**Hand-over note: tracked robot tank chassis**

I visited a supplier of robot kits for schools and clubs. Their customers build their own sensor carriers and small vehicles, and have no sound base to put them on. They want a small tracked tank chassis, ready to drive, and expect to take 3,000 a year.

**Driving**
- It carries 1 kg on top and reaches at least 0.5 m/s with it.
- It must turn on the spot with that load, on smooth floors (friction about 0.7) and on rubber mats (up to 1.1). About a quarter of driving time is turning, a few seconds at a time.
- It runs half an hour per charge on a smooth floor, at 7.4 V like the rest of their range.
- Cables and door strips up to 10 mm high must pass under the body.
- Use is indoors and dry, with dust, and with knocks from children's hands.

**Size and mass**
- It goes into a storage tray with 260 x 210 x 85 mm of room.
- Ready to run, without load, it weighs no more than 900 g.

**What it must fit**
- Customers screw their equipment on with M3 screws, in patterns we can't foresee. They need a flat area of at least 130 x 110 mm.
- Their computer or radio receiver plugs in from above, with a ten-pole 2.54 mm box-header plug.
- It charges from any 5 V USB-C supply. Charging and switching off must work with the load in place and the body closed.
- Pupils fix pointers and decorations to the wheel faces with building-toy pegs, which need 3.7 mm holes on an 8 mm grid.

**Upkeep**
- A teacher must be able to mend a damaged track with hand tools, without buying a whole new one.
- The supplier expects to change the hole pattern on top about once a year.

# The design

## Turning on the spot sets the drive

Ready to run I allow 0.8 kg, so with a central payload each of four wheels bears 1.8 × 9.81 / 4 = 4.4 N. Running straight needs an estimated 0.025 N m a wheel.

Turning is harder, because the track skids sideways under each wheel. The wheels stand 79.4 mm ahead of or behind the middle and 80.75 mm to the side. The two levers are almost equal, so driving force and side drag are each 0.7 of the friction force. On a rubber mat that is 0.7 × 1.1 × 4.4 = 3.4 N. One wheel turn moves the track 199 mm, an effective radius of 31.6 mm, which gives 0.11 N m. With losses I allow 0.135 N m on the mat and 0.08 on a smooth floor.

## Layout

| Choice | Alternative | Why it loses |
|---|---|---|
| Four motors, one a wheel | One motor a side | It needs 2 × 0.135 = 0.27 N m through one rim, which grips only 0.21 |
| 120:1 gearmotor | 48:1 | 2.75 mN m/A × 48 × 0.6 × (1.25 − 0.12) A = 0.09 N m: it can't turn on the mat |
| Pinned links | One-piece belt | One tear means a whole new track |
| Rim drives by friction | Sprocket | Positive drive, but it must match a link pitch that grows as hinges wear |
| Folded aluminium hull | 0.8 mm steel | About 180 g more, so over 900 g |
| Folded sheet | Moulded hull | Each new hole pattern means changing a large mould |

The wheelbase is 158.8 mm. Filling the tray would allow about 188, but that raises the driving force in a turn from 0.70 to 0.76 of friction.

## Motor and gearbox

I buy complete TT gearmotors with a 7.4 V size 130 motor and a steel output shaft. They give 2.75 mN m/A × 120 × 0.6 = 0.2 N m for each ampere above the idle 0.12 A. The driver limits each motor to 1.25 A, so 0.2 N m is available against the 0.135 needed.

The rated 0.5 A gives only 0.075 N m, so turning is for bursts. With a quarter of the time turning on the mat, the currents are 0.8 A and 0.245 A. Their effective value is √(0.25 × 0.8² + 0.75 × 0.245²) = 0.45 A, within the rating.

Free speed is 24,000 / 120 = 200 rpm, or 0.66 m/s. With the payload, resistance takes 0.245 A × 3.3 Ω = 0.8 V, which leaves 0.63 m/s at 7.4 V and 0.53 at 6.4 V.

The wheel is overhung. Running straight, load and track tension make about 5.4 N at the wheel and 12.5 N at the outer bearing. On a 5.4 mm shaft in a plain bore 2.7 mm long that is 0.9 MPa. In a turn on the mat the side drag acts 35 mm below the axle, and with bearings 14 mm apart it adds 3.4 × 35 / 14 = 8.5 N. Wear in ABS has to be tested.

## Making the rim grip the track

Each track has 21 links at 24.6 mm pitch. The wheel is 56 mm across, with 112 fine teeth that bear on the smooth inner faces of the links. Tapered lugs on both sides of the rim keep the track on.

The upper run is set to sag 3 mm, which means about 1.6 N of tension. Half a turn of wrap presses with π × 1.6 = 5 N and the wheel load adds 4.4. At a friction of 0.8 the rim holds 9.4 × 0.8 × 0.028 = 0.21 N m. The turn on the mat needs a friction of only 0.51, but a wet or dusty track may slip. The 0.8 is assumed, so grip has to be measured with dust on rim and links.

Each gearmotor slides 1 mm either way in wall slots, which takes up 4 mm of track more or less. That replaces a separate tensioner.

## A hull that closes flush and stays easy to change

The deck folds down into both side walls. Two equal end caps and a floor plate close it. The hull is 210 x 128 x 45 mm, leaving 2.5 mm between wall and track.

The deck is 1.5 mm thick. Even if only a 50 mm wide strip of it carried the payload across the 125 mm between the walls, it would bend 0.4 mm; at 1 mm thickness that would be 1.4. The floor carries only battery and board, so 1.2 mm is enough.

Slots 3.2 mm wide take M3 screws, which reach all four corners of a 130 x 110 mm rectangle. Slots spanning 118 x 96 would fall 12 and 14 mm short of the area customers need. At the corners the gearboxes leave 9.8 mm under the deck for nut and screw. An octagonal opening gives access to the host socket, 18 mm below the deck's top.

## Supply, controls and leads

The two-cell 0.85 Ah battery lies low between the rear motors, and the board lies ahead of it on 16 mm standoffs. Switch and USB-C port sit in the rear face, clear of any load.

Motor leads are 24 AWG, battery and switch leads 20 AWG. They have enough slack to be plugged in while the floor lies under the hull. The tallest plugs end 9 mm below the deck, but their leads bend up to 2.2 mm below it. Customers' screws must therefore be short near the cross slot at x = −4.5 and the lengthwise slots behind it, and near the cross slots at x = 65, x = −50 and x = −65, where motor leads pass about 4 mm below the deck. An M3 nut alone is 2.4 mm high, so a screw or nut can chafe a battery lead bare and short it. Before release the leads must run lower, under a stiff insulating cover that keeps screws off battery, board and leads, is open at the host socket and still lets the board cool. This need is missed so far. The gearmotors leave only 77 mm between them for a cover to come up with the floor, while motor leads run beside them and their slack reaches x = 92, past the floor's end. A new path for the leads, with slack enough to plug them in, has to be worked out together with the cover's shape and fixing, and customers' nuts must stay within reach.

## Pieces and processes

| Piece | Count | Material | Process and what it asks |
|---|---|---|---|
| Deck | 1 | aluminium 5052-H32 | laser-cut, folded, powder-coated; 1.5 mm inside radii, relief gaps at the flanges |
| End cap | 2 | same | same; four folds |
| Floor plate | 1 | same | laser-cut and coated; flat |
| Battery clamp | 1 | same | laser-cut, folded, coated |
| Drive wheel | 4 | PA6 | injection moulded; pockets in both faces, drafted hub |
| Track link | 42 | TPU | injection moulded; parted on the pin line, side cores for the bores |
| Track pin | 42 | steel C10C | headed from wire, grooves rolled, zinc-plated |
| Driver board | 1 | FR4 | etched and assembled |

With 126,000 links and 12,000 wheels a year, moulds make sense for both. At 3,000 hulls, laser cutting lets a new hole pattern be a new cutting file.

Gearmotors, battery, connectors, switch, port, screws, clinch nuts, standoffs and studs are bought.

## Assembly and mending

1. Press the clinch nuts into the deck.
2. Bolt the gearmotors loosely inside the walls.
3. Fit switch and port to the rear cap, then screw on both caps.
4. Lay two wheels and 21 links in a nest and press in the pins.
5. Push each side's running gear on to the shafts and fit the wheel screws.
6. Slide the gearmotors apart until the upper run sags 3 mm, and tighten.
7. Fit board, battery and clamp to the floor, plug in, and screw the floor on.

To mend a track, undo its two wheel screws and pull wheels and track off the shafts together. The pins' tips lie on the inner side, from where a punch then drives two of them out to change the link.

## Check against the brief

| Target | Verdict |
|---|---|
| 1 kg, turning on smooth floor and mat | Met by calculation for a central payload: 0.2 N m from the motor and 0.21 at the rim, if its friction is 0.8, against 0.135; motor heating, dusty grip and an off-centre payload to be tested |
| 0.5 m/s | Met by calculation, with 0.63 at 7.4 V and 0.53 at 6.4 V; both rest on an estimated running resistance and are to be tested |
| Half an hour on a smooth floor, 7.4 V | Calculated: about 1.45 A, so 35 minutes; to be tested. On a mat about 29. This drains the full 0.85 Ah and feeds no equipment: 0.25 A through the host socket would use up the margin, so the supplier must state that current before the battery's size is settled |
| 260 x 210 x 85 mm | Met: 230 x 190 x 74, and up to 232 long with the take-up fully out |
| 900 g | Met: 700 g, plus about 100 for battery, board and their fittings |
| 10 mm under the body | Met: 11.2 under the lowest screw heads, at the lowest ride height |
| Flat area, 130 x 110 mm, for M3 screws | Met for area and spread: 149 x 122 between the folds, and M3 screws reach the corners of 130 x 110. Missed for safety: a customer's screw or nut can short a battery lead until the leads run lower under a cover |
| Host plug from above; charging and switching while closed | Met: the opening is 19.5 x 34 mm over a socket of 8.9 x 20.3; switch and port are reached from behind, and the port's 5.1k pull-downs call up 5 V from a USB-C supply |
| Toy pegs on the wheels | Met with 18 holes of 3.7 mm on the 8 mm grid; four more lie further out, where the track's lugs would strike a peg |
| Track mended with hand tools | Met in layout; force to drive out a pin to be tested |
| New hole pattern each year | Met: no mould involved |
| Dust and knocks | To be tested; the hull is open through its holes |

I accept three more weak spots. There are no road wheels, so the load sits under four wheels and the ride height changes by up to 2.4 mm as links pass. There are no encoders, so distance isn't measured. The tracks stand 14 mm above the deck, so wide equipment needs spacers.

The model doesn't yet have the one change due before release: it still lacks the lower leads with their insulating cover.

design.py (build123d, millimetres) builds the pieces and their assembly, and ends with product, the parts list, where each made piece names the folder of its shop programs. Its other words: bodies: what moves as one, the first standing still; joins: how the copies of a body hold; joints: a tree, each at 0 in the pose drawn; loops: pins that close a linkage; couples: gears, screws, belts and cables; rolls: how it runs on the floor; cables: drawn only; order: each copy with the way it comes from, and how far; show: about six seconds of the product at work; along: threaded on before the wire is fixed; yearly: how many are made in a year; spec: the ratings, loads, sizes and flows of such a product; drives: what moves each axis; tools: tool points with their payload. Part 1 of 2:

FILE: design.py
"""Tracked robot chassis: folded hull, four TT gearmotors, two tracks of pinned links."""
import cmath
import math
from collections import namedtuple
from functools import cache

from build123d import *


# Track link. Its origin lies midway between its pins; the fork is at -x, the tread at +z.
LINKS, PITCH = 21, 24.6  # links in a track, pin to pin
LINK_W, FORK_GAP, TONGUE_W, SHOULDER_X = 28.5, 14.2, 13.6, 9.5
KNUCKLE_R, SEAT_DEPTH, PAD_H, PAD_X, BAND_H, BAND_X = 2.3, 2, 3.8, 5, 0.2, 3.1  # the wheel's serrated rim grips the smooth seat
STUD_D, STUD_H, STUD_X, STUD_PITCH = 3, 0.7, 7.2, 7.8
MUD_HOLE_D, MUD_HOLE_Y = 4, 7.8
LUG_X, LUG_Y, LUG_BASE, LUG_TIP, LUG_DEPTH = 5.8, (6.4, 5.7), (5.4, 4.2), (2.2, 1.8), 7.3
PIN_D, PIN_L, PIN_HEAD_D, PIN_DOME, PIN_RIM, PIN_POINT = 1.5, 28.3, 2.3, 0.15, 0.25, (0.8, 0.8)  # point: across its tip, length
GROOVE_D, GROOVE_W, GROOVES_AT = 1.25, 0.7, (2.5, 4.7)  # the fork's rubber sinks into two grooves under the head, and keeps the pin in
FORK_BORE, TONGUE_BORE = 1.35, 1.7  # the fork grips the pin and the tongue turns on it
TONGUE_X = PITCH / 2 - 0.08  # the pin pulls against this bore's outer side, so a taut track keeps its pitch
DRAFT, SEAT_DRAFT, SHUT_DRAFT = 1, 0.55, 3  # on moulded walls, on seats, and where a mould's halves shut on each other
LEAD_IN = 0.3

# Drive wheel
WHEEL_R, WHEEL_W, WHEEL_TEETH, TOOTH_H, TOOTH_TIP, TOOTH_GAP = 28, 8, 112, 0.9, 0.35, 0.45
RIM_R, RING_R, RING_WALL, POCKET_DEPTH = 25.7, 21, 1.1, 3
GRID, PEG_HOLE_D, BIG_HOLE_D, PEG_BOSS_R, SQUARE, SMALL_POCKET, SMALL_POCKET_R = 8, 3.7, 4.2, 3.5, 3.6, (1.7, 2.3), 6.6
HUB_D, HUB_PROUD, RECESS_D, RECESS_DEPTH = 9.8, 1, 8, 4
HUB_GAP, HUB_FLOOR = 1, 2  # from the wall to the hub; under the screw's head
WHEEL_TURNS = {"rear": 26, "front": 15}

# Running gear
WIDTH, BASE = 190, 158.8
TAKE_UP = 1  # each gearmotor slides so far each way in the wall's slots, which takes up 4 more or less of track
TRACK_Y = (WIDTH - LINK_W) / 2
SEAT_R = WHEEL_R + SEAT_DEPTH
PIN_R = math.hypot(SEAT_R, PITCH / 2)
LINK_ANGLE = 2 * math.degrees(math.asin(PITCH / 2 / PIN_R))  # what one link takes of a wheel
AXLE_Z = PIN_R + PAD_H + STUD_H  # over a hinge; over the middle of a link it is 2.4 less, which leaves 12 under the hull

# Hull. Its origin lies midway between the four axles.
T, BEND_R, FLOOR_T = 1.5, 1.5, 1.2  # sheet, inside radius of its folds, and the floor's lighter sheet
HULL_L, HULL_W, HULL_H, SEAM_X, SEAM_GAP = 210, 128, 45, 75, 0.3
CHAMFER_X, CHAMFER_ANGLE = 91, 35
FACE_Z = HULL_H / 2 - (HULL_L / 2 - CHAMFER_X) * math.tan(math.radians(CHAMFER_ANGLE))
FLANGE_W, FLANGE_X, RELIEF = 14, 89, 1.7  # flanges under the caps and over the floor
ROW_X, FLOOR_SCREW_X, M3_CLEAR = 83, 40, 3.4
SCREW_Y = 57.5
LOWER_SCREW_Y, WAFER_HEAD = 55, (6, 0.8)  # underneath, the nuts lie well clear of the folds and the screws have low heads
CLINCH_HOLE, CLINCH_SHANK, CLINCH_D, CLINCH_H = 4.2, 0.9, 6.3, 1.5  # self-clinching nut M3
ROW_HOLE_D, STRIP_HOLES, CHAMFER_HOLES = 4, (5, 18), (9, 15)  # count, pitch
PORT_D, PORT_Y = 12.2, (-26.5, 21)  # for panel parts with an M12 thread
CLUSTER_Y, CLUSTER_D, CLUSTER_R, CLUSTER_SMALL_D = 45, 7, 7, 2.5
WALL_HOLES = ((-25, 6), (0, 4), (25, 7.5))  # x, diameter
SLOT_W = 3.2  # for M3
OCTAGON, OCTAGON_AT, OCTAGON_CORNER = (19.5, 34), (11.5, 1), 4.5
CROSS_SLOTS = ((-50, -46.5, 36.5), (-4.5, -46.5, 45), (42, -26.5, -6), (65, -56.6, -3.5), (65, 5.5, 56.6),
               (-65, -56.6, -42), (-65, 42, 56.6))  # x, from y, to y; screws reach the corners of 130 x 110
LONG_SLOTS = ((34.5, -24, -8), (28.5, -24, -8), (14, -30, -13), (8.5, -36, -11.5), (1, -23.5, -12), (-14, -23.5, -8), (-20, -23.5, -9),
              (-33, -41, -8), (14, 27.5, 44.5), (8.5, 34, 54), (1, 27.5, 39), (-33, 6, 56))  # y, from x, to x
FLOOR_SLOTS = (CROSS_SLOTS[1], *((x, -40, 40) for x in range(28, 61, 8)))  # air for the board

# The TT gearmotor is bought complete: gearbox, gears, motor and strap.
# Its gearbox has its origin on the output axis, in the parting
BOX_NOSE, BOX_END, BOX_W, BOX_H, BOX_WALL, BOX_CORNER = -11.3, 26, 22.4, 9.4, 1.3, 4.5
NECK_END, NECK_R, NECK_H, POCKET_PLAY = 36.5, 11.1, 8.5, 0.15
MOUNT_X, MOUNT_Y, MOUNT_D = 20, 8.75, 3.4  # TT mounting holes, 17.5 apart
CASE_SCREW, CASE_SCREW_SEAT, TAP_D, TAP_CLEAR, TAP_HEAD = (22.8, 4.9), 7.4, 2.2, 2.4, 4.6
PEG_AT, PEG_D, PEG_H, PEG_PLAY, CORING_AT, CORING_D = (-8.2, 8.2), 1.6, 2, 0.15, (23.8, 8.9), 2
EAR_L, EAR_W, EAR_T, EAR_HOLE = 5, 5.4, 1.3, 2.8
HOOK_X, HOOK_POST, HOOK_LIP, HOOK_W, HOOK_UNDER, HOOK_TOP = 30.4, 1.4, 1, 5, 10, 12.4
COLLAR_D, COLLAR_H, PIP_D, PIP_H = 7.5, 1.4, 4.2, 1.8
SHAFT_D, SHAFT_FLATS, SHAFT_END, FLAT_FROM, SHAFT_PLAY = 5.4, 3.7, 18.5, 11.4, 0.2  # TT output shaft
JOURNAL_D, JOURNAL_END, JOURNAL_BOSS_D, END_THREAD = 3, -7.8, 5.4, (2, 8)  # the steel shaft's inner end; M2 in its outer end, and how deep
GEAR_PIN_D, GEAR_PIN_L, GEAR_PIN_Z, GEAR_PIN_PLAY, GEAR_BORE = 2, 18.4, -8.2, 0.4, 2.2
BOX_Y = HULL_W / 2 - T - BOX_H

# Gear train, 30/8 x 36/9 x 30/15 x 36/9 = 120
Gear = namedtuple("Gear", "teeth shift addendum low high")
MODULE, PRESSURE, DEDENDUM, BACKLASH, END_PLAY, CROWN_PLAY = 0.5, math.radians(20), 1.45, 0.1, 0.15, 0.05
MESH_IN = 0.05  # long teeth and closer axes keep the gears in contact when the play in their bores parts them
CROWN_PINION, IDLER_WHEEL = Gear(9, 0.4, 0.9, -4.2, 2.85), Gear(36, -0.4, 1.2, -1, 1.4)
IDLER_PINION, STEP_WHEEL = Gear(15, 0.2, 1.05, -1, 5.15), Gear(30, -0.2, 1.2, 3, 4.8)
STEP_PINION, OUTPUT_WHEEL = Gear(9, 0.4, 0.9, 3, 7.95), Gear(36, -0.4, 1.2, 5.3, 7.9)
GEAR_WEB, GEAR_RIM, GEAR_HUB_D = 0.9, 1.6, 6.6  # the two steel wheels are dished: web, pitch circle to dish, hub
MOTOR_PINION, PINION_BORE = Gear(8, 0.45, 0.75, 0, 4), 1.98  # brass, pressed on the 2 mm shaft of a 130 motor
CROWN_TEETH, CROWN_RADII, CROWN_ROOT, CROWN_TIP = 30, (7.3, 8.2), -2.75, -1.65
GEAR_PIN_X = MODULE * (OUTPUT_WHEEL.teeth + STEP_PINION.teeth) / 2 - MESH_IN

# Motor, size 130, with its origin on the front face and its shaft to +z
CAN_D, CAN_FLATS, CAN_L, CAN_WALL, MOTOR_L = 20, 15, 20, 0.5, 25
NOSE_D, NOSE_L, TAIL_D, TAIL_L, ROTOR_SHAFT_D, ROTOR_OUT, ROTOR_BACK = 6, 1.6, 10, 2, 2, 9.5, 28.5
ARMATURE_D, ARMATURE_Z, MAGNET_GAP = 13, (-15, -6), 0.4
TAG_X, TAG_Z, TAG_TOP, TAG_W, TAG_T, LEG_D = 7.4, -22.5, 12, 2, 0.3, 0.5
STRAP_W, STRAP_T, STRAP_FROM, STRAP_WINDOW, WINDOW_R, STRAP_HOLE = 12, 0.8, 27, (3.6, 5.8), 0.5, 4
STRAP_STRETCH = 0.4  # lying taut over brush cap and tail, the strap is still so much short, and pulls the motor home
TIE, TIE_X, TIED_Y = (2.5, 0.9, 4), 40.5, 5.3  # cable tie: width, thickness, head; where it sits; where the leads pass it

BOARD_L, BOARD_W, BOARD_T, BOARD_CORNER, BOARD_X = 82, 66, 1.6, 2, 32.5
BOARD_HOLE_D, BOARD_HOLES = 3.2, [(x, y) for x in (-28, 36) for y in (-28, 28)]
STANDOFF_L, CLAMP_STUD = 16, (3, 8)  # from the floor's underside
Header = namedtuple("Header", "poles rows pitch length width height hole mated", defaults=[None])  # mated: from the board to the top of its plug
PH, XH = Header(2, 1, 2, 5.9, 4.5, 6, 0.75, 8), Header(2, 1, 2.5, 7.4, 5.8, 7, 1, 9.8)  # JST PH and XH
VH2, VH4 = Header(2, 1, 3.96, 9.2, 8.5, 9.4, 1.7, 16.5), Header(4, 1, 3.96, 17.1, 8.5, 9.4, 1.7, 16.5)  # JST VH
IDC = Header(5, 2, 2.54, 20.3, 8.9, 9.1, 1)  # box header, DIN 41651
DRIVER_X, SOCKET_SPREAD, SOCKET_Y = 14, 13.5, 26  # each track's driver lies between the sockets of its two motors
# Places on the board: x, y, turn. The host socket lies under the octagon
MOTOR_SOCKETS = [(DRIVER_X + s * u, -s * SOCKET_Y, 180 + s * 90) for s in (1, -1) for u in (-SOCKET_SPREAD, SOCKET_SPREAD)]
BATTERY_SOCKET, SWITCH_SOCKET, CHARGE_SOCKET = (-35, 3, 90), (-35, -17, 90), (-36, 19, 90)
HOST_SOCKET = (OCTAGON_AT[0] - BOARD_X, OCTAGON_AT[1], 90)
PIN_PLAY, PIN_TAIL, SOCKET_WALL, PLUG_GRIP = 0.3, 3, 0.8, 0.05
WIRE_D, BATTERY_WIRE_D, WIRE_LOOP, LEAD_EXIT_Y = 1.4, 1.8, 6, 20  # 24 and 20 AWG; the radius of their loops; where they leave the battery
LOOP_FROM, LOOP_TO, LOOP_Y, LOOP_Z = 56, {1: 92, -1: 68}, 36, 15  # the motor leads' slack lies towards the front (1) or the rear, above the board
BATTERY, BATTERY_X, MAT_T, STOP_D, STOP_H, STOP_PLAY = (28, 58, 14), -43, 2, 12, 6, 0.5
FOAM_T, FOAM_TOP, FOAM_SIDE = 3, 2.2, 2.5  # the liner: free, and squeezed over and beside the battery
BATTERY_TOP = MAT_T + BATTERY[2]
CLAMP_W, LINER_W, CLAMP_SPAN, CLAMP_STUD_X, CLAMP_FOOT = 20, 25, BATTERY[0] + 2 * FOAM_SIDE, 24.5, 5

# The main switch and the charging port sit in the two large holes of the rear face
PANEL_THREAD, PANEL_PITCH, PANEL_L, BEZEL, PANEL_NUT = 12, 0.75, 11, (14, 1.5), (14, 2)  # M12 x 0.75; across and high
PANEL_TAIL, PANEL_TAG_PITCH = (10, 7), 4  # the housing behind the thread
BUTTON_D, BUTTON_L, BUTTON_TRAVEL, USB_MOUTH = 9, 5, 1.5, (8.4, 2.6, 6.5)  # USB-C receptacle

BOTTOM = (Align.CENTER, Align.CENTER, Align.MIN)


def level(z):
    return Plane.XY.offset(z)


def post(d, z0, z1, spots=((0, 0),), mode=Mode.ADD, draft=0):
    """Round bosses or holes, d across at z0 and tapering towards z1."""
    far = d / 2 - abs(z1 - z0) * math.tan(math.radians(draft))
    low, high = (d / 2, far) if z1 > z0 else (far, d / 2)
    for x, y in spots:
        at = Plane((x, y, min(z0, z1)))
        add(Solid.make_cone(low, high, abs(z1 - z0), at) if draft else Solid.make_cylinder(d / 2, abs(z1 - z0), at), mode=mode)


def lead_in(d, z, way, spots=((0, 0),)):
    """Chamfers the mouths of bores that start at z and run up (1) or down (-1)."""
    post(d + 2 * LEAD_IN, z, z + way * 2 * LEAD_IN, spots, Mode.SUBTRACT, 45)


def peg(d, z0, z1, spots=((0, 0),)):
    """Drafted spigots with chamfered tips."""
    shoulder = z1 - math.copysign(LEAD_IN, z1 - z0)
    post(d, z0, shoulder, spots, draft=DRAFT)
    post(d - 2 * abs(shoulder - z0) * math.tan(math.radians(DRAFT)), shoulder, z1, spots, draft=45)


def pair(x, y):
    return (x, y), (x, -y)


def two_flats(d, flats):
    with BuildSketch() as outline:
        Circle(d / 2)
        Rectangle(d, flats, mode=Mode.INTERSECT)
    return outline.sketch


# ---------------------------------------------------------------- hull

def plate_openings(cross_slots=CROSS_SLOTS, long_slots=LONG_SLOTS):
    """The octagon and the slots of deck or floor."""
    with BuildSketch() as openings:
        with Locations(OCTAGON_AT):
            Rectangle(*OCTAGON)
        chamfer(openings.vertices(), OCTAGON_CORNER)
        for x, y0, y1 in cross_slots:
            with Locations((x, (y0 + y1) / 2)):
                SlotOverall(y1 - y0, SLOT_W, rotation=90)
        for y, x0, x1 in long_slots:
            with Locations(((x0 + x1) / 2, y)):
                SlotOverall(x1 - x0, SLOT_W)
    return openings.sketch


def cap_corners(inset):
    """The four folds of an end cap, inset from its outside."""
    slope = math.radians(CHAMFER_ANGLE)
    top = (CHAMFER_X - inset * math.tan(slope / 2), HULL_H / 2 - inset)
    nose = (HULL_L / 2 - inset, FACE_Z - inset * math.tan(math.pi / 4 - slope / 2))
    return [top, nose, (nose[0], -nose[1]), (top[0], -top[1])]


def wall_openings():
    """One side wall's holes, seen from outside."""
    with BuildSketch() as openings:
        for x, d in WALL_HOLES:
            with Locations((x, 0)):
                Circle(d / 2)
        with Locations(Location((-BASE / 2, 0)), Location((BASE / 2, 0), 180)):
            for d, spots in ((COLLAR_D + 0.4, [(0, 0)]), (PIP_D + 0.4, [(GEAR_PIN_X, 0)]), (M3_CLEAR, pair(MOUNT_X, MOUNT_Y))):
                with Locations(*spots):
                    SlotCenterToCenter(2 * TAKE_UP, d)
            with Locations((HOOK_X + (HOOK_POST - HOOK_LIP) / 2, 0)):
                RectangleRounded(HOOK_POST + HOOK_LIP + 2 * TAKE_UP + 0.8, HOOK_W + 1.4, 0.8)
    return openings.sketch


TAB_TOP = HULL_H / 2 - T
WALL_Z = TAB_TOP - T - BEND_R
CAP_SCREWS = [(x, y) for x in (-ROW_X, ROW_X) for y in (-SCREW_Y, SCREW_Y)]
FLOOR_SCREWS = [*pair(-FLOOR_SCREW_X, LOWER_SCREW_Y), *pair(FLOOR_SCREW_X, LOWER_SCREW_Y)]
LOWER_SCREWS = [*pair(-ROW_X, LOWER_SCREW_Y), *pair(ROW_X, LOWER_SCREW_Y), *FLOOR_SCREWS]


def wall_end():
    """The corners of a side wall's end, which stands just clear inside its cap."""
    top, nose = cap_corners(T + 0.5)[:2]
    x = top[0] + (top[1] - WALL_Z) / math.tan(math.radians(CHAMFER_ANGLE))
    return [(x, WALL_Z), nose, (nose[0], -nose[1]), (x, -WALL_Z)]


def channel_section(top, bottom, open_top):
    with BuildSketch(Plane.YZ) as section:
        with Locations((0, (top + bottom) / 2)):
            RectangleRounded(HULL_W, top - bottom, BEND_R + T)
            RectangleRounded(HULL_W - 2 * T, top - bottom - 2 * T, BEND_R, mode=Mode.SUBTRACT)
        with Locations((0, 0 if open_top else bottom)):
            Rectangle(HULL_W - 2 * FLANGE_W, 2 * HULL_H if open_top else 4 * T, mode=Mode.SUBTRACT)
    return section.sketch


@cache
def make_deck():
    """The deck, folded down into both side walls."""
    deck_x = SEAM_X - SEAM_GAP
    with BuildPart() as deck:
        extrude(channel_section(TAB_TOP, -TAB_TOP, True), amount=FLANGE_X, both=True)
        with Locations((0, 0, WALL_Z - T)):
            Box(2 * (deck_x + RELIEF), HULL_W, HULL_H, align=BOTTOM, mode=Mode.SUBTRACT)
        extrude(channel_section(HULL_H / 2, -TAB_TOP, False), amount=deck_x, both=True)
        for turn in (0, 180):
            wall = Plane.XZ.rotated((0, 0, turn))
            wall = wall.offset(HULL_W / 2 - T)
            with BuildSketch(wall):
                Polygon((FLANGE_X, -WALL_Z), *wall_end()[::-1], (FLANGE_X, WALL_Z), align=None)
                mirror(about=Plane.YZ)
            extrude(amount=T, dir=wall.z_dir)
            extrude(wall * wall_openings(), amount=T, dir=wall.z_dir, mode=Mode.SUBTRACT)
        extrude(level(TAB_TOP) * plate_openings(), amount=T, mode=Mode.SUBTRACT)
        post(CLINCH_HOLE, 0, HULL_H / 2, CAP_SCREWS, Mode.SUBTRACT)
        post(CLINCH_HOLE, -HULL_H / 2, 0, LOWER_SCREWS, Mode.SUBTRACT)
    return deck.part


def row(holes):
    count, pitch = holes
    return [(k - (count - 1) / 2) * pitch for k in range(count)]


def face_holes():
    """y, z and diameter of the holes in an end face."""
    holes = [(y, 0, PORT_D) for y in PORT_Y]
    for y in (-CLUSTER_Y, CLUSTER_Y):
        holes += [(y, 0, CLUSTER_D)] + [(y + u * CLUSTER_R, v * CLUSTER_R, CLUSTER_SMALL_D) for u, v in ((1, 0), (0, 1), (-1, 0), (0, -1))]
    return holes


@cache
def make_end_cap():
    # Its lower half mirrors the upper one, except that its screw holes lie further in
    with BuildPart() as cap:
        with BuildSketch(Plane.XZ):
            for inset, mode in ((0, Mode.ADD), (T, Mode.SUBTRACT)):
                edge = (SEAM_X, HULL_H / 2 - inset), (SEAM_X, inset - HULL_H / 2)
                with BuildLine():
                    FilletPolyline(edge[0], *cap_corners(inset), edge[1], radius=BEND_R + T - inset)
                    Line(*edge)
                make_face(mode=mode)
        extrude(amount=HULL_W / 2, both=True)
        post(ROW_HOLE_D, -HULL_H, HULL_H, [(ROW_X, y) for y in row(STRIP_HOLES)], Mode.SUBTRACT)
        post(M3_CLEAR, 0, HULL_H, pair(ROW_X, SCREW_Y), Mode.SUBTRACT)
        post(M3_CLEAR, -HULL_H, 0, pair(ROW_X, LOWER_SCREW_Y), Mode.SUBTRACT)
        slope = math.radians(CHAMFER_ANGLE)
        for up in (1, -1):
            middle = ((CHAMFER_X + HULL_L / 2) / 2, 0, up * (HULL_H / 2 + FACE_Z) / 2)
            with BuildSketch(Plane(middle, x_dir=(0, 1, 0), z_dir=(math.sin(slope), 0, up * math.cos(slope)))):
                with Locations([(y, 0) for y in row(CHAMFER_HOLES)]):
                    Circle(ROW_HOLE_D / 2)
            extrude(amount=2 * T, both=True, mode=Mode.SUBTRACT)
        with BuildSketch(Plane.YZ.offset(HULL_L / 2)):
            for y, z, d in face_holes():
                with Locations((y, z)):
                    Circle(d / 2)
        extrude(amount=-2 * T, mode=Mode.SUBTRACT)
    return cap.part


STANDOFFS = [(BOARD_X + x, y) for x, y in BOARD_HOLES]
CLAMP_STUDS = [(BATTERY_X + x, 0) for x in (-CLAMP_STUD_X, CLAMP_STUD_X)]


@cache
def make_floor():
    # Screwed on from below, it carries the board and the battery
    with BuildPart() as floor:
        with BuildSketch():
            RectangleRounded(2 * (SEAM_X - SEAM_GAP), HULL_W, 1)
            add(plate_openings(FLOOR_SLOTS, ()), mode=Mode.SUBTRACT)
            for spots, d in ((FLOOR_SCREWS, M3_CLEAR), (STANDOFFS, CLINCH_HOLE), (CLAMP_STUDS, CLAMP_STUD[0])):
                with Locations(spots):
                    Circle(d / 2, mode=Mode.SUBTRACT)
        extrude(amount=FLOOR_T)
    return floor.part


# ---------------------------------------------------------------- wheel and track

HUB_END = HULL_W / 2 + HUB_GAP - TRACK_Y
SOCKET_END = BOX_Y + SHAFT_END - TRACK_Y


def wheel_holes():
    """x, y and diameter of the peg holes."""
    cells = [(i, j) for i in range(-3, 4) for j in range(-3, 4) if 0 < i * i + j * j <= 5 or i * i + j * j == 9]
    return [(i * GRID, j * GRID, BIG_HOLE_D if i * j == 1 else PEG_HOLE_D) for i, j in cells]


@cache
def wheel_pockets():
    with BuildSketch() as outer:
        Circle(RIM_R)
        Circle(RING_R, mode=Mode.SUBTRACT)
        for turn in (45, 135):
            Rectangle(2 * WHEEL_R, RING_WALL, rotation=turn, mode=Mode.SUBTRACT)
    with BuildSketch() as pockets:
        Circle(RING_R - RING_WALL)
        Rectangle(3 * GRID * math.sqrt(2) - SQUARE - 2, 3 * GRID * math.sqrt(2) - SQUARE - 2, rotation=45, mode=Mode.SUBTRACT)
        with PolarLocations(RING_R - SQUARE, 4, 45):
            Rectangle(SQUARE + 1.6, SQUARE + 2)
        Circle(RING_R - RING_WALL, mode=Mode.INTERSECT)
        add(outer.sketch)
        with Locations([(x, y) for x, y, _ in wheel_holes()]):
            Circle(PEG_BOSS_R, mode=Mode.SUBTRACT)
        for face in pockets.faces().filter_by(lambda f: f.area < 2):
            add(face, mode=Mode.SUBTRACT)
        with Locations([(u * i * GRID / 2, v * j * GRID / 2) for i, j in ((1, 3), (3, 1)) for u in (-1, 1) for v in (-1, 1)]):
            Rectangle(SQUARE, SQUARE, rotation=45)
        with PolarLocations(SMALL_POCKET_R, 4, 45):
            Rectangle(*SMALL_POCKET)
    return pockets.sketch


@cache
def make_wheel():
    step, root = 2 * math.pi / WHEEL_TEETH, WHEEL_R - TOOTH_H
    tooth = ((root, TOOTH_GAP / 2 / root), (WHEEL_R, (step - TOOTH_TIP / WHEEL_R) / 2), (WHEEL_R, (step + TOOTH_TIP / WHEEL_R) / 2), (root, step - TOOTH_GAP / 2 / root))
    with BuildPart() as wheel:
        with BuildSketch():
            Polygon(*[(r * math.cos(k * step + a), r * math.sin(k * step + a)) for k in range(WHEEL_TEETH) for r, a in tooth], align=None)
            for size in (PEG_HOLE_D, BIG_HOLE_D):
                with Locations([(x, y) for x, y, d in wheel_holes() if d == size]):
                    Circle(size / 2, mode=Mode.SUBTRACT)
        extrude(amount=WHEEL_W / 2, both=True)
        for side in (1, -1):
            extrude(level(side * WHEEL_W / 2) * wheel_pockets(), amount=POCKET_DEPTH, dir=(0, 0, -side), mode=Mode.SUBTRACT)
        front = WHEEL_W / 2 + HUB_PROUD
        post(HUB_D, WHEEL_W / 2, front, draft=DRAFT)
        post(HUB_D, -WHEEL_W / 2, HUB_END, draft=DRAFT)
        post(RECESS_D, front, front - RECESS_DEPTH, mode=Mode.SUBTRACT, draft=DRAFT)
        post(TAP_HEAD + 0.2, front - RECESS_DEPTH, SOCKET_END + HUB_FLOOR, mode=Mode.SUBTRACT, draft=DRAFT)
        post(TAP_CLEAR, 0, HUB_END, mode=Mode.SUBTRACT)
        loft([level(z) * two_flats(SHAFT_D + more, SHAFT_FLATS + more) for z, more in ((HUB_END, 0.8), (HUB_END + 0.4, 0.04), (SOCKET_END, 0.02))],
             ruled=True, mode=Mode.SUBTRACT)  # socket for the TT shaft
    return wheel.part


@cache
def pin_bores():
    """The bores on a link's +y side, with their funnels; the fork's funnel is also the seat of the pin's head."""
    bores = []
    for x, d, start, mouth, flare in ((-PITCH / 2, FORK_BORE, FORK_GAP / 2 - 1, LINK_W / 2 - PIN_RIM, (PIN_HEAD_D - FORK_BORE) / 2),
                                      (TONGUE_X, TONGUE_BORE, 0, TONGUE_W / 2 - 0.1, LEAD_IN)):
        with BuildPart() as bore:
            with BuildSketch(Plane((x, 0, 0))):
                Polygon((0, start), (d / 2, start), (d / 2, mouth - flare), (d / 2 + flare, mouth), (d / 2 + flare, 2 * LINK_W), (0, 2 * LINK_W), align=None)
            revolve(axis=Axis((x, 0, 0), (0, 1, 0)))
        bores.append(bore.part)
    return bores


@cache
def make_link():
    half, bores = PITCH / 2, pin_bores()
    tip = half + KNUCKLE_R
    nose = (-half - KNUCKLE_R * math.sin(math.radians(25)), KNUCKLE_R * math.cos(math.radians(25)))
    with BuildPart() as link:
        with BuildSketch(Plane.XZ):
            with BuildLine():
                Polyline((-PAD_X, PAD_H), (-BAND_X, BAND_H), (BAND_X, BAND_H), (PAD_X, PAD_H), (tip - PAD_H, PAD_H))
                RadiusArc((tip - PAD_H, PAD_H), (tip, 0), PAD_H)
                RadiusArc((tip, 0), (half, -KNUCKLE_R), KNUCKLE_R)
                ThreePointArc((half, -KNUCKLE_R), (0, -SEAT_DEPTH), (-half, -KNUCKLE_R))
                ThreePointArc((-half, -KNUCKLE_R), (-tip, 0), nose)
                TangentArc((-PAD_X, PAD_H), nose, tangent=(-1, 0))
            make_face()
        extrude(amount=LINK_W, both=True)
        with BuildSketch() as plan:
            with Locations((SHOULDER_X, 0)):
                Rectangle(PITCH + 2, LINK_W, align=(Align.MAX, Align.CENTER))
                Rectangle(2 * PAD_X + 4, TONGUE_W)
            with Locations((-SHOULDER_X, 0)):
                Rectangle(PITCH, FORK_GAP, align=(Align.MAX, Align.CENTER), mode=Mode.SUBTRACT)
        extrude(amount=PAD_H + 1, both=True, taper=DRAFT, mode=Mode.INTERSECT)
        ball = (STUD_D ** 2 / 4 + STUD_H ** 2) / (2 * STUD_H)
        with Locations([(x, y, PAD_H + STUD_H - ball) for x in (-STUD_X, STUD_X) for y in row((4, STUD_PITCH))]):
            Sphere(ball)
        for x in (-LUG_X, LUG_X):
            for side in (-1, 1):
                for z, y, size in zip((-1, -LUG_DEPTH), LUG_Y, (LUG_BASE, LUG_TIP)):
                    with BuildSketch(level(z)):
                        with Locations((x, side * y)):
                            Rectangle(*size)
                loft()
        post(MUD_HOLE_D, -KNUCKLE_R, PAD_H, pair(0, MUD_HOLE_Y), Mode.SUBTRACT)
        add(bores, mode=Mode.SUBTRACT)
        mirror(bores, about=Plane.XZ, mode=Mode.SUBTRACT)
    return link.part


PIN_PROFILE = [(0, 0), (PIN_HEAD_D / 4, 0), (PIN_HEAD_D / 2, -PIN_DOME), (PIN_HEAD_D / 2, -PIN_RIM), (PIN_D / 2, -PIN_RIM - (PIN_HEAD_D - PIN_D) / 2),
               (PIN_D / 2, PIN_POINT[1] - PIN_L), (PIN_POINT[0] / 2, -PIN_L), (0, -PIN_L)]


@cache
def make_track_pin():
    """Headed and pointed; its origin is the top of its head."""
    with BuildPart() as pin:
        with BuildSketch(Plane.XZ):
            Polygon(*PIN_PROFILE[::-1], align=None)
            with Locations([(PIN_D / 2, -z) for z in GROOVES_AT]):
                Rectangle(PIN_D - GROOVE_D, GROOVE_W, mode=Mode.SUBTRACT)
        revolve(axis=Axis.Z)
    return pin.part


# ---------------------------------------------------------------- the parts of the bought gearmotor

def involute(angle):
    return math.tan(angle) - angle


def half_tooth(teeth, shift, r):
    """Half the angle that a tooth fills at radius r."""
    pitch_r = MODULE * teeth / 2
    base = pitch_r * math.cos(PRESSURE)
    thick = MODULE * (math.pi / 2 + 2 * shift * math.tan(PRESSURE)) - BACKLASH / 2
    return thick / 2 / pitch_r + involute(PRESSURE) - involute(math.acos(min(base / r, 1)))


def gear_outline(teeth, shift, addendum):
    """Involute teeth of 20 degrees, the first one on +x."""
    pitch_r = MODULE * teeth / 2
    root, tip = pitch_r + MODULE * (shift - DEDENDUM), pitch_r + MODULE * (shift + addendum)
    start = max(root, pitch_r * math.cos(PRESSURE))
    spot = lambda r, k, side: Vector(r, 0).rotate(Axis.Z, 360 * k / teeth + side * math.degrees(half_tooth(teeth, shift, r)))
    edges = []
    for k in range(teeth):
        for side in (-1, 1):
            edges.append(Edge.make_three_point_arc(*(spot(r, k, side) for r in (start, (start + tip) / 2, tip))))
            if start > root:
                edges.append(Edge.make_line(spot(root, k, side), spot(start, k, side)))
        edges += [Edge.make_line(spot(tip, k, -1), spot(tip, k, 1)), Edge.make_line(spot(root, k, 1), spot(root, k + 1, -1))]
    return Face(Wire(edges))


def gear(teeth, shift, addendum, low, high):
    return Solid.extrude(level(low) * gear_outline(teeth, shift, addendum), (0, 0, high - low))


@cache
def make_pinion():
    with BuildPart() as pinion:
        add(gear(*MOTOR_PINION))
        post(PINION_BORE, MOTOR_PINION.low, MOTOR_PINION.high, mode=Mode.SUBTRACT)
        lead_in(PINION_BORE, MOTOR_PINION.high, -1)
    return pinion.part


def crown_tooth(r):
    """A face tooth's section at radius r: the rack that fits the motor's pinion there."""
    teeth, shift = MOTOR_PINION[:2]
    roll = r * teeth / CROWN_TEETH
    slope = math.tan(math.acos(MODULE * teeth / 2 * math.cos(PRESSURE) / roll))
    half = lambda z: roll * (math.pi / teeth - half_tooth(teeth, shift, roll)) - BACKLASH / 2 - (z + roll) * slope
    corners = [(-half(CROWN_ROOT), CROWN_ROOT), (half(CROWN_ROOT), CROWN_ROOT), (half(CROWN_TIP), CROWN_TIP), (-half(CROWN_TIP), CROWN_TIP)]
    return Wire.make_polygon([(r, y, z) for y, z in corners])


@cache
def make_crown_gear():
    tooth = Solid.make_loft([crown_tooth(r) for r in CROWN_RADII], ruled=True)
    with BuildPart() as crown:
        post(2 * CROWN_RADII[1] + 0.2, CROWN_PINION.low, CROWN_ROOT)
        add(gear(*CROWN_PINION))
        with PolarLocations(0, CROWN_TEETH, 180 / CROWN_TEETH):
            add(tooth)
        post(GEAR_BORE, CROWN_PINION.low, CROWN_PINION.high, mode=Mode.SUBTRACT)
        lead_in(GEAR_BORE, CROWN_PINION.high, -1)
    return crown.part


def dish(wheel):
    """Thins a steel wheel to its web, between hub and rim."""
    with BuildSketch(level(wheel.high)) as ring:
        Circle(MODULE * wheel.teeth / 2 - GEAR_RIM)
        Circle(GEAR_HUB_D / 2, mode=Mode.SUBTRACT)
    return extrude(ring.sketch, amount=wheel.low + GEAR_WEB - wheel.high, mode=Mode.PRIVATE)


def compound_gear(wheel, pinion, bore, dished=False):
    with BuildPart() as compound:
        add([gear(*wheel), gear(*pinion)])
        if dished:
            add(dish(wheel), mode=Mode.SUBTRACT)
        post(bore, pinion.high, pinion.low, mode=Mode.SUBTRACT)
        lead_in(bore, pinion.high, -1)
    return compound.part


@cache
def make_idler_gear():
    return compound_gear(IDLER_WHEEL, IDLER_PINION, JOURNAL_D + SHAFT_PLAY)


@cache
def make_step_gear():
    return compound_gear(STEP_WHEEL, STEP_PINION, GEAR_BORE, dished=True)


@cache
def make_output_shaft():
    """Steel, with its gear fast on it and one driving end."""
    with BuildPart() as shaft:
        post(SHAFT_D, OUTPUT_WHEEL.high, SHAFT_END)
        post(JOURNAL_D, JOURNAL_END, OUTPUT_WHEEL.low)
        chamfer([shaft.edges().sort_by(Axis.Z)[end] for end in (0, -1)], 0.4)
        add(gear(*OUTPUT_WHEEL))
        add(dish(OUTPUT_WHEEL), mode=Mode.SUBTRACT)
        with Locations([(0, y, FLAT_FROM) for y in row((2, SHAFT_FLATS + SHAFT_D))]):
            Box(SHAFT_D, SHAFT_D, SHAFT_END, align=BOTTOM, mode=Mode.SUBTRACT)
        post(END_THREAD[0], SHAFT_END - END_THREAD[1], SHAFT_END, mode=Mode.SUBTRACT)
    return shaft.part


def box_outline(inset):
    with BuildSketch() as outline:
        with Locations(((BOX_NOSE + BOX_END) / 2, 0)):
            Rectangle(BOX_END - BOX_NOSE - 2 * inset, BOX_W - 2 * inset)
        fillet(outline.vertices().group_by(Axis.X)[0], BOX_CORNER - inset)
    return outline.sketch


def leaning(x, degrees):
    """A plane across the gearbox that leans back by a draft."""
    lean = math.radians(degrees)
    return Plane((x, 0, 0), x_dir=(0, 1, 0), z_dir=(math.cos(lean), 0, math.sin(lean)))


def gear_room():
    with BuildPart() as room:
        extrude(box_outline(BOX_WALL), amount=BOX_H - BOX_WALL, taper=DRAFT)
        fillet(room.edges().group_by(Axis.Z)[-1], BOX_WALL / 3)
    return room.part


def hook_window():
    """The opening under a hook's lip."""
    with BuildPart() as window:
        with BuildSketch(level(HOOK_UNDER)):
            with Locations((HOOK_X, 0)):
                Rectangle(HOOK_LIP + 0.1, HOOK_W + 0.2, align=(Align.MAX, Align.CENTER))
        extrude(amount=NECK_H - HOOK_UNDER - 2, taper=-SHUT_DRAFT)
    return window.part


@cache
def gearbox_shell():
    """What both halves share; the open side lies on z = 0."""
    floor = BOX_H - BOX_WALL
    with BuildPart() as shell:
        extrude(box_outline(0), amount=BOX_H, taper=DRAFT)
        fillet(shell.edges().group_by(Axis.Z)[-1], 0.6)
        extrude(Plane.YZ.offset(BOX_END - 1) * two_flats(2 * NECK_R, 2 * NECK_H), amount=NECK_END - BOX_END + 2)
        split(bisect_by=leaning(NECK_END, SHUT_DRAFT), keep=Keep.BOTTOM)
        with BuildSketch():
            with Locations((BOX_NOSE - EAR_L, 0)):
                RectangleRounded(EAR_L + BOX_WALL, EAR_W, 1, align=(Align.MIN, Align.CENTER))
            with Locations((BOX_NOSE - EAR_L / 2, 0)):
                Circle(EAR_HOLE / 2, mode=Mode.SUBTRACT)
        extrude(amount=EAR_T, taper=DRAFT)
        split(bisect_by=Plane.XY)
        add(gear_room(), mode=Mode.SUBTRACT)
        for spot, d in (((MOUNT_X, MOUNT_Y - 0.6), 5.6), (CASE_SCREW, 5.4), (PEG_AT, 3.9)):
            post(d, floor, 0, pair(*spot), draft=DRAFT)
        with BuildSketch(level(floor)):
            with Locations(pair(CASE_SCREW[0], MOUNT_Y - 1)):
                Rectangle(5, 5.2)
        extrude(amount=-floor, taper=DRAFT)
        extrude(leaning(BOX_END - 0.1, -0.6) * two_flats(CAN_D + 2 * POCKET_PLAY, CAN_FLATS + 2 * POCKET_PLAY), amount=MOTOR_L, dir=(1, 0, 0), mode=Mode.SUBTRACT)
        with BuildSketch(Plane.YZ.offset(BOX_END)):
            Circle(NOSE_D / 2 + POCKET_PLAY)
        extrude(amount=MOUNT_X - BOX_END, mode=Mode.SUBTRACT)
        with BuildSketch(level(NECK_H)):
            with Locations((HOOK_X - HOOK_LIP, 0)):
                Rectangle(HOOK_LIP + HOOK_POST, HOOK_W, align=(Align.MIN, Align.CENTER))
        extrude(amount=HOOK_TOP - NECK_H, taper=DRAFT)
        chamfer(shell.edges().group_by(Axis.Z)[-1].sort_by(Axis.X)[-1], 1)
        add(hook_window(), mode=Mode.SUBTRACT)
        post(MOUNT_D, 0, BOX_H, pair(MOUNT_X, MOUNT_Y), Mode.SUBTRACT, SEAT_DRAFT)
        post(CORING_D, 0, floor - 1, pair(*CORING_AT), Mode.SUBTRACT, DRAFT)
    return shell.part


@cache
def make_outer_half():
    """Lies against the side wall, where its collar and pip run in slots."""
    floor, pin = BOX_H - BOX_WALL, [(GEAR_PIN_X, 0)]
    with BuildPart() as half:
        add(gearbox_shell())
        peg(COLLAR_D, BOX_H, BOX_H + COLLAR_H)
        peg(PIP_D, BOX_H, BOX_H + PIP_H, pin)
        for d, z0, z1, spots in (
                (SHAFT_D + SHAFT_PLAY, floor, HOOK_TOP, [(0, 0)]),
                (GEAR_PIN_D + 0.05, floor, GEAR_PIN_Z + GEAR_PIN_L + GEAR_PIN_PLAY, pin),
                (TAP_D, 0, CASE_SCREW_SEAT, pair(*CASE_SCREW)),
                (PEG_D + PEG_PLAY, 0, PEG_H + 1, pair(*PEG_AT))):
            post(d, z0, z1, spots, Mode.SUBTRACT)
            lead_in(d, z0, 1, spots)
    return half.part


@cache
def make_inner_half():
    """Its bosses carry the gear stacks."""
    floor, pin = BOX_H - BOX_WALL, [(GEAR_PIN_X, 0)]
    idler_seat, crown_seat = END_PLAY - IDLER_WHEEL.low, CROWN_PLAY - CROWN_PINION.low
    with BuildPart() as half:
        add(gearbox_shell())
        post(JOURNAL_BOSS_D, floor, idler_seat, draft=SEAT_DRAFT)
        post(PIP_D + 0.4, floor, crown_seat, pin, draft=DRAFT)
        peg(PEG_D, 0, -PEG_H, pair(*PEG_AT))
        for d, z0, z1, spots in ((JOURNAL_D + SHAFT_PLAY, idler_seat, floor, [(0, 0)]), (GEAR_PIN_D + 0.1, crown_seat, -GEAR_PIN_Z, pin)):
            post(d, z0, z1, spots, Mode.SUBTRACT, SEAT_DRAFT)
            lead_in(d, z0, 1, spots)
        post(TAP_CLEAR + 0.1, 0, BOX_H, pair(*CASE_SCREW), Mode.SUBTRACT, SEAT_DRAFT)
        post(TAP_HEAD, CASE_SCREW_SEAT, BOX_H, pair(*CASE_SCREW), Mode.SUBTRACT)
    return half.part


@cache
def make_strap():
    """Hooks on both halves, and lies taut over the cable tie, the brush cap and the tail."""
    back = BOX_END + MOTOR_L + TAIL_L - STRAP_STRETCH
    leg = [(STRAP_FROM, NECK_H), (TIE_X + TIE[0] / 2, NECK_H), (BOX_END + MOTOR_L - STRAP_STRETCH, CAN_FLATS / 2), (back, TAIL_D / 2)]
    with BuildPart() as strap:
        with BuildSketch(Plane.XZ):
            Polygon(*[(x, -z) for x, z in leg], *leg[::-1], align=None)
            offset(amount=STRAP_T)
            Polygon(*[(x, -z) for x, z in leg], *leg[::-1], align=None, mode=Mode.SUBTRACT)
            split(bisect_by=Plane.YZ.offset(STRAP_FROM))
        extrude(amount=STRAP_W / 2, both=True)
        with BuildSketch():
            with Locations((HOOK_X, 0)):
                RectangleRounded(*STRAP_WINDOW, WINDOW_R, align=(Align.MIN, Align.CENTER))
        extrude(amount=HOOK_TOP, both=True, mode=Mode.SUBTRACT)
        with BuildSketch(Plane.YZ.offset(back)):
            Circle(STRAP_HOLE / 2)
        extrude(amount=STRAP_T, mode=Mode.SUBTRACT)
    return strap.part


# ---------------------------------------------------------------- supply and controls

def header_pins(kind):
    return [(x, y) for x in row((kind.poles, kind.pitch)) for y in row((kind.rows, kind.pitch))]


@cache
def make_board():
    with BuildPart() as board:
        with BuildSketch():
            RectangleRounded(BOARD_L, BOARD_W, BOARD_CORNER)
            with Locations(BOARD_HOLES):
                Circle(BOARD_HOLE_D / 2, mode=Mode.SUBTRACT)
            for kind, places in ((XH, MOTOR_SOCKETS), (VH4, [BATTERY_SOCKET]), (VH2, [SWITCH_SOCKET]), (PH, [CHARGE_SOCKET]), (IDC, [HOST_SOCKET])):
                with Locations([Location((x, y), turn) for x, y, turn in places]), Locations(header_pins(kind)):
                    Circle(kind.hole / 2, mode=Mode.SUBTRACT)
        extrude(amount=BOARD_T)
    return board.part


CLAMP_H = BATTERY_TOP + FOAM_TOP


@cache
def make_battery_clamp():
    """A hat of sheet that presses the battery on to its mat through a foam liner; two rubber stops hold it lengthwise."""
    leg, toe = CLAMP_SPAN / 2, CLAMP_STUD_X + CLAMP_FOOT
    with BuildPart() as clamp:
        with BuildSketch(Plane.XZ) as section:
            Polygon((0, CLAMP_H), (leg, CLAMP_H), (leg, 0), (toe, 0), (toe, T), (leg + T, T), (leg + T, CLAMP_H + T), (0, CLAMP_H + T), align=None)
            for corners, radius in ((((leg, CLAMP_H), (leg + T, T)), BEND_R), (((leg, 0), (leg + T, CLAMP_H + T)), BEND_R + T)):
                fillet([section.vertices().sort_by_distance(corner)[0] for corner in corners], radius)
            mirror(about=Plane.YZ)
        extrude(amount=CLAMP_W / 2, both=True)
        post(M3_CLEAR, 0, T, [(-CLAMP_STUD_X, 0), (CLAMP_STUD_X, 0)], Mode.SUBTRACT)
    return clamp.part


# ---------------------------------------------------------------- bought parts

@cache
def block(length, width, height, radius):
    with BuildPart() as part:
        with BuildSketch():
            RectangleRounded(length, width, radius)
        extrude(amount=height)
    return part.part


@cache
def bumper():
    with BuildPart() as part:
        post(STOP_D, 0, -STOP_H, draft=9)
    return part.part


def foam_liner():
    """Stuck into the clamp, and drawn at its free thickness."""
    with BuildPart() as liner:
        with BuildSketch(Plane.XZ) as section:
            with Locations((0, BEND_R + T)):
                Rectangle(CLAMP_SPAN, CLAMP_H - BEND_R - T, align=BOTTOM[1:])
            fillet(section.vertices().group_by(Axis.Y)[-1], BEND_R)
            Rectangle(CLAMP_SPAN - 2 * FOAM_T, CLAMP_H - FOAM_T, align=BOTTOM[1:], mode=Mode.SUBTRACT)
        extrude(amount=LINER_W / 2, both=True)
    return liner.part


def plug_outline(kind, grip=0):
    """A key on one side lets the plug in one way only."""
    with BuildSketch(level(2 * SOCKET_WALL)) as outline:
        Rectangle(kind.length - 2 * SOCKET_WALL + grip, kind.width - 2 * SOCKET_WALL + grip)
        with Locations((0, kind.width / 4)):
            Rectangle(kind.pitch, kind.width / 2)
    return outline.sketch


@cache
def socket(kind):
    with BuildPart() as header:
        Box(kind.length, kind.width, kind.height, align=BOTTOM)
        extrude(plug_outline(kind), amount=kind.height, mode=Mode.SUBTRACT)
        post(kind.hole - PIN_PLAY, 0, -PIN_TAIL, header_pins(kind))
    return header.part


@cache
def plug(kind):
    with BuildPart() as housing:
        extrude(plug_outline(kind, PLUG_GRIP), amount=kind.mated - 2 * SOCKET_WALL)
    return housing.part


def panel_body():
    """Bezel, thread and housing of a panel part; the panel's outside is z = 0."""
    with BuildPart() as body:
        post(BEZEL[0], 0, BEZEL[1])
        chamfer(body.edges().sort_by(Axis.Z)[-1], BEZEL[1] / 2)
        post(PANEL_THREAD, -PANEL_L, 0)
        post(PANEL_TAIL[0], -PANEL_L - PANEL_TAIL[1], -PANEL_L)
    return body.part


def switch_case():
    with BuildPart() as case:
        add(panel_body())
        post(BUTTON_D + 0.1, BEZEL[1] - BUTTON_L - BUTTON_TRAVEL, BEZEL[1], mode=Mode.SUBTRACT)
    return case.part


def switch_button():
    with BuildPart() as button:
        post(BUTTON_D, BEZEL[1] - BUTTON_L, BEZEL[1])
        fillet(button.edges().sort_by(Axis.Z)[-1], 0.4)
    return button.part


def charging_port():
    width, height, depth = USB_MOUTH
    with BuildPart() as port:
        add(panel_body())
        with BuildSketch(level(BEZEL[1])):
            SlotOverall(width, height)
            Rectangle(width - 1.7, 0.7, mode=Mode.SUBTRACT)
        extrude(amount=-depth, mode=Mode.SUBTRACT)
    return port.part


@cache
def panel_nut():
    with BuildPart() as nut:
        with BuildSketch():
            RegularPolygon(PANEL_NUT[0] / 2, 6, major_radius=False)
            Circle(PANEL_THREAD / 2, mode=Mode.SUBTRACT)
        extrude(amount=PANEL_NUT[1])
    return nut.part


@cache
def standoff():
    with BuildPart() as pillar:
        post(CLINCH_HOLE, 0, STANDOFF_L)
        post(3, 0, STANDOFF_L, mode=Mode.SUBTRACT)
    return pillar.part


@cache
def clinch_stud():
    with BuildPart() as stud:
        post(CLAMP_STUD[0], 0, CLAMP_STUD[1])
        chamfer(stud.edges().sort_by(Axis.Z)[-1], 0.36)
    return stud.part


@cache
def capacitor():
    with BuildPart() as part:
        post(LEG_D, -TAG_X - 1, TAG_X + 1)
        post(2.5, -2, 2)
    return part.part


@cache
def make_motor_can():
    """Steel can with its two magnets and front bush."""
    with BuildPart() as can:
        extrude(two_flats(CAN_D, CAN_FLATS), amount=-CAN_L)
        fillet(can.edges().group_by(Axis.Z)[-1], 0.8)
        post(NOSE_D, 0, NOSE_L)
        extrude(level(-CAN_L) * two_flats(CAN_D - 2 * CAN_WALL, CAN_FLATS - 2 * CAN_WALL), amount=CAN_L + ARMATURE_Z[0] - 2, mode=Mode.SUBTRACT)
        post(ARMATURE_D + 2 * MAGNET_GAP, -CAN_L, -2 * CAN_WALL, mode=Mode.SUBTRACT)
        post(ROTOR_SHAFT_D + 0.04, -CAN_L, NOSE_L, mode=Mode.SUBTRACT)
    return can.part

@cache
def make_motor_cap():
    """Brush cap with the rear bush and both solder tags."""
    with BuildPart() as cap:
        extrude(level(-CAN_L) * two_flats(CAN_D, CAN_FLATS), amount=CAN_L - MOTOR_L)
        fillet(cap.edges().group_by(Axis.Z)[0], 1)
        post(TAIL_D, -MOTOR_L, -MOTOR_L - TAIL_L)
        post(ARMATURE_D, -CAN_L, 1.5 - MOTOR_L, mode=Mode.SUBTRACT)
        post(ROTOR_SHAFT_D + 0.04, -CAN_L, -ROTOR_BACK, mode=Mode.SUBTRACT)
        with Locations([(x, -TAG_TOP, TAG_Z) for x in (-TAG_X, TAG_X)]):
            Box(TAG_W, TAG_TOP - 4.5, TAG_T, align=(Align.CENTER, Align.MIN, Align.CENTER))
    return cap.part


@cache
def make_motor_rotor():
    """Shaft, three wound poles and commutator."""
    with BuildPart() as rotor:
        with BuildSketch(level(ARMATURE_Z[0])):
            Circle(ARMATURE_D / 2)
            with PolarLocations(ARMATURE_D / 2, 3):
                Rectangle(ARMATURE_D / 2, 1.4, mode=Mode.SUBTRACT)
        extrude(amount=ARMATURE_Z[1] - ARMATURE_Z[0])
        with Locations((0, 0, sum(ARMATURE_Z) / 2)), PolarLocations(3.2, 3, 60):
            Box(3, 4.6, ARMATURE_Z[1] - ARMATURE_Z[0] + 4)
        post(4, 1.6 - MOTOR_L, -2 * CAN_WALL - 0.1)
        post(ROTOR_SHAFT_D, -ROTOR_BACK, ROTOR_OUT)
    return rotor.part


def pan_screw(d, length, head_d, head_h, point):
    with BuildPart() as screw:
        post(head_d, 0, head_h)
        fillet(screw.edges().sort_by(Axis.Z)[-1], head_h * 0.55)
        post(d, -length, 0)
        chamfer(screw.edges().sort_by(Axis.Z)[0], point)
        with BuildSketch(level(head_h)):
            for turn in (0, 90):
                Rectangle(head_d * 0.55, d * 0.22, rotation=turn)
        extrude(amount=-head_h * 0.6, mode=Mode.SUBTRACT)
    return screw.part


@cache
def m3_screw(length, head=(5.6, 2.4)):
    return pan_screw(3, length, *head, 0.36)


@cache
def wheel_screw():
    return pan_screw(END_THREAD[0], 8, 4, 1.6, 0.24)


@cache
def tapping_screw(length):
    return pan_screw(TAP_D, length, 4.2, 1.8, 0.8)


@cache
def m3_bolt(length):
    with BuildPart() as bolt:
        with BuildSketch():
            RegularPolygon(5.5 / 2, 6, major_radius=False)
        extrude(amount=2)
        post(3, -length, 0)
        chamfer(bolt.edges().sort_by(Axis.Z)[0], 0.36)
    return bolt.part


@cache
def lock_nut():
    with BuildPart() as nut:
        with BuildSketch():
            RegularPolygon(5.5 / 2, 6, major_radius=False)
        extrude(amount=2.4)
        post(5.2, 2.4, 4, draft=14)
        post(3, 0, 4, mode=Mode.SUBTRACT)
    return nut.part


@cache
def clinch_nut():
    with BuildPart() as nut:
        post(CLINCH_D, 0, CLINCH_H)
        post(CLINCH_HOLE, 0, -CLINCH_SHANK)
        post(3, -CLINCH_SHANK, CLINCH_H, mode=Mode.SUBTRACT)
    return nut.part


@cache
def cable_tie():
    """Passes under the motor strap's inner leg and holds both leads down on it."""
    width, thick, head = TIE
    loop = STRAP_T + WIRE_D
    with BuildPart() as tie:
        with BuildSketch(Plane.YZ.offset(TIE_X)):
            with Locations((0, -NECK_H - loop / 2)):
                RectangleRounded(STRAP_W + 2 * thick, loop + 2 * thick, thick)
                Rectangle(STRAP_W, loop, mode=Mode.SUBTRACT)
        extrude(amount=width / 2, both=True)
        with Locations((TIE_X, 0, -NECK_H - loop - head / 2)):
            Box(head, head, head)
    return tie.part


@cache
def dowel(d, length):
    with BuildPart() as pin:
        post(d, 0, length)
        chamfer(pin.edges().filter_by(GeomType.CIRCLE), 0.2)
    return pin.part


# ---------------------------------------------------------------- places

def solve(error, low, high):
    for _ in range(36):
        middle = (low + high) / 2
        low, high = (middle, high) if error(middle) < 0 else (low, middle)
    return middle


LOOP = 2 * BASE + 2 * math.pi * PIN_R


def pin_path(s, sag):
    """x + iz from the hull's middle, s along the track from the top of the rear wheel."""
    s %= LOOP
    if s < BASE:
        return complex(s - BASE / 2, PIN_R - sag * math.sin(math.pi * s / BASE) ** 2)
    if s < LOOP / 2:
        return BASE / 2 + cmath.rect(PIN_R, math.pi / 2 - (s - BASE) / PIN_R)
    return -pin_path(s - LOOP / 2, 0)


@cache
def track_pins(turn=0):
    """The pins of a track whose rear wheel has turned so many degrees; the upper run sags until the loop closes."""
    def march(sag):
        steps = [math.radians(turn % LINK_ANGLE - LINK_ANGLE) * PIN_R]
        for _ in range(LINKS):
            last = pin_path(steps[-1], sag)
            steps.append(solve(lambda s: abs(pin_path(s, sag) - last) - PITCH, steps[-1], steps[-1] + 1.1 * PITCH))
        return steps

    sag = solve(lambda sag: LOOP - (steps := march(sag))[-1] + steps[0], 0, PITCH / 2)
    pins = [pin_path(s, sag) for s in march(sag)[:-1]]
    first = round((turn - turn % LINK_ANGLE) / LINK_ANGLE) + 1
    return [pins[(first + k) % LINKS] for k in range(LINKS)]


def meshed(angle, teeth, other, toward):
    """The angle of the other gear, which lies in the direction toward, when this one stands at angle."""
    return toward + 180 + 180 / other - (angle - toward) * teeth / other


HULL = Pos(0, 0, AXLE_Z)
SIDES = {"right": HULL, "left": HULL * Rot(0, 0, 180)}
# Each corner: its side, and its end as seen from that side.
CORNERS = {"rear right": ("right", "rear"), "front right": ("right", "front"), "front left": ("left", "rear"), "rear left": ("left", "front")}
BOXES = [SIDES[side] * Rot(90, 0, 0) * Rot(0, 0, 180 * (end == "front")) * Pos(-BASE / 2, 0, BOX_Y) for side, end in CORNERS.values()]
SHAFT_ANGLES = [WHEEL_TURNS[end] * 360 / WHEEL_TEETH for _, end in CORNERS.values()]
STEP_ANGLES = [meshed(a, OUTPUT_WHEEL.teeth, STEP_PINION.teeth, 0) for a in SHAFT_ANGLES]
IDLER_ANGLES = [meshed(a, STEP_WHEEL.teeth, IDLER_PINION.teeth, 180) for a in STEP_ANGLES]
CROWN_ANGLES = [meshed(a, IDLER_WHEEL.teeth, CROWN_PINION.teeth, 0) for a in IDLER_ANGLES]
SHAFTS = [box * Rot(0, 0, a) for box, a in zip(BOXES, SHAFT_ANGLES)]
MOTORS = [box * Plane((BOX_END, 0, 0), x_dir=(0, -1, 0), z_dir=(-1, 0, 0)).location for box in BOXES]
ROTORS = [motor * Rot(0, 0, -90 - a * CROWN_TEETH / MOTOR_PINION.teeth) for motor, a in zip(MOTORS, CROWN_ANGLES)]
FLIP = Rot(180, 0, 0)
TOP_SCREWS = [HULL * Pos(x, y, HULL_H / 2) for x, y in CAP_SCREWS]
UNDER_SCREWS = [HULL * Pos(x, y, -TAB_TOP - (FLOOR_T if (x, y) in FLOOR_SCREWS else T)) * FLIP for x, y in LOWER_SCREWS]
HULL_NUTS = [HULL * Pos(x, y, TAB_TOP - T) * FLIP for x, y in CAP_SCREWS] + [HULL * Pos(x, y, T - TAB_TOP) for x, y in LOWER_SCREWS]
FLOOR = HULL * Pos(0, 0, -TAB_TOP - FLOOR_T)
BOARD = FLOOR * Pos(BOARD_X, 0, STANDOFF_L)
PACK = FLOOR * Pos(BATTERY_X, 0, FLOOR_T)
CHARGING_PORT, MAIN_SWITCH = [HULL * Plane((-HULL_L / 2, -y, 0), x_dir=(0, 1, 0), z_dir=(-1, 0, 0)).location for y in PORT_Y]


def on_board(x, y, turn=0):
    return BOARD * Pos(x, y, BOARD_T) * Rot(0, 0, turn)


def link_places(side):
    pins = track_pins()
    ends = zip(pins, pins[1:] + pins[:1])
    return [SIDES[side] * Pos((a + b).real / 2, -TRACK_Y, (a + b).imag / 2) * Rot(0, -math.degrees(cmath.phase(b - a)), 0) for a, b in ends]


LINK_PLACES = link_places("right") + link_places("left")

if __name__ == "__main__":
    assembly = Compound(children=[
        HULL * make_deck(),  # Deck-1
        *[side * make_end_cap() for side in SIDES.values()],  # End cap
        FLOOR * make_floor(),  # Floor plate-1
        *[place * m3_screw(6) for place in TOP_SCREWS],  # Hull screw, thread lock
        *[place * m3_screw(6, WAFER_HEAD) for place in UNDER_SCREWS],  # Lower hull screw, thread lock
        *[place * clinch_nut() for place in HULL_NUTS],  # Hull nut
        *[box * make_outer_half() for box in BOXES],  # Gearbox outer half
        *[box * FLIP * make_inner_half() for box in BOXES],  # Gearbox inner half
        *[box * FLIP * Pos(x, y, CASE_SCREW_SEAT) * tapping_screw(13) for box in BOXES for x, y in pair(*CASE_SCREW)],  # Gearbox screw
        *[box * Pos(GEAR_PIN_X, 0, GEAR_PIN_Z) * dowel(GEAR_PIN_D, GEAR_PIN_L) for box in BOXES],  # Gear pin
        *[shaft * make_output_shaft() for shaft in SHAFTS],  # Output shaft
        *[box * Pos(GEAR_PIN_X, 0, 0) * Rot(0, 0, a) * make_step_gear() for box, a in zip(BOXES, STEP_ANGLES)],  # Step gear
        *[box * Rot(0, 0, a) * make_idler_gear() for box, a in zip(BOXES, IDLER_ANGLES)],  # Idler gear
        *[box * Pos(GEAR_PIN_X, 0, 0) * Rot(0, 0, a) * make_crown_gear() for box, a in zip(BOXES, CROWN_ANGLES)],  # Crown gear
        *[rotor * Pos(0, 0, ROTOR_OUT) * FLIP * make_pinion() for rotor in ROTORS],  # Motor pinion
        *[motor * make_motor_can() for motor in MOTORS],  # Motor can
        *[motor * make_motor_cap() for motor in MOTORS],  # Motor brush cap
        *[rotor * make_motor_rotor() for rotor in ROTORS],  # Motor rotor
        *[box * make_strap() for box in BOXES],  # Motor strap
        *[box * Pos(x, y, BOX_H + T) * m3_bolt(25) for box in BOXES for x, y in pair(MOUNT_X, MOUNT_Y)],  # Motor screw
        *[box * FLIP * Pos(x, y, BOX_H) * lock_nut() for box in BOXES for x, y in pair(MOUNT_X, MOUNT_Y)],  # Motor nut
        *[shaft * Pos(0, 0, TRACK_Y - BOX_Y) * make_wheel() for shaft in SHAFTS],  # Drive wheel
        *[shaft * Pos(0, 0, SHAFT_END + HUB_FLOOR) * wheel_screw() for shaft in SHAFTS],  # Wheel screw, nylon patch
        *[place * make_link() for place in LINK_PLACES],  # Track link
        *[place * Pos(-PITCH / 2, -LINK_W / 2, 0) * Rot(90, 0, 0) * make_track_pin() for place in LINK_PLACES],  # Track pin
        *[motor * Pos(0, 1 - TAG_TOP, TAG_Z - (TAG_T + LEG_D) / 2) * Rot(0, 90, 0) * capacitor() for motor in MOTORS],  # Motor capacitor
        *[box * cable_tie() for box in BOXES],  # Cable tie
        BOARD * make_board(),  # Driver board-1
        *[FLOOR * Pos(x, y) * standoff() for x, y in STANDOFFS],  # Standoff
        *[on_board(x, y) * m3_screw(6) for x, y in BOARD_HOLES],  # Board screw, thread lock
        *[on_board(*at) * socket(XH) for at in MOTOR_SOCKETS],  # Motor socket
        *[on_board(*at) * plug(XH) for at in MOTOR_SOCKETS],  # Motor plug
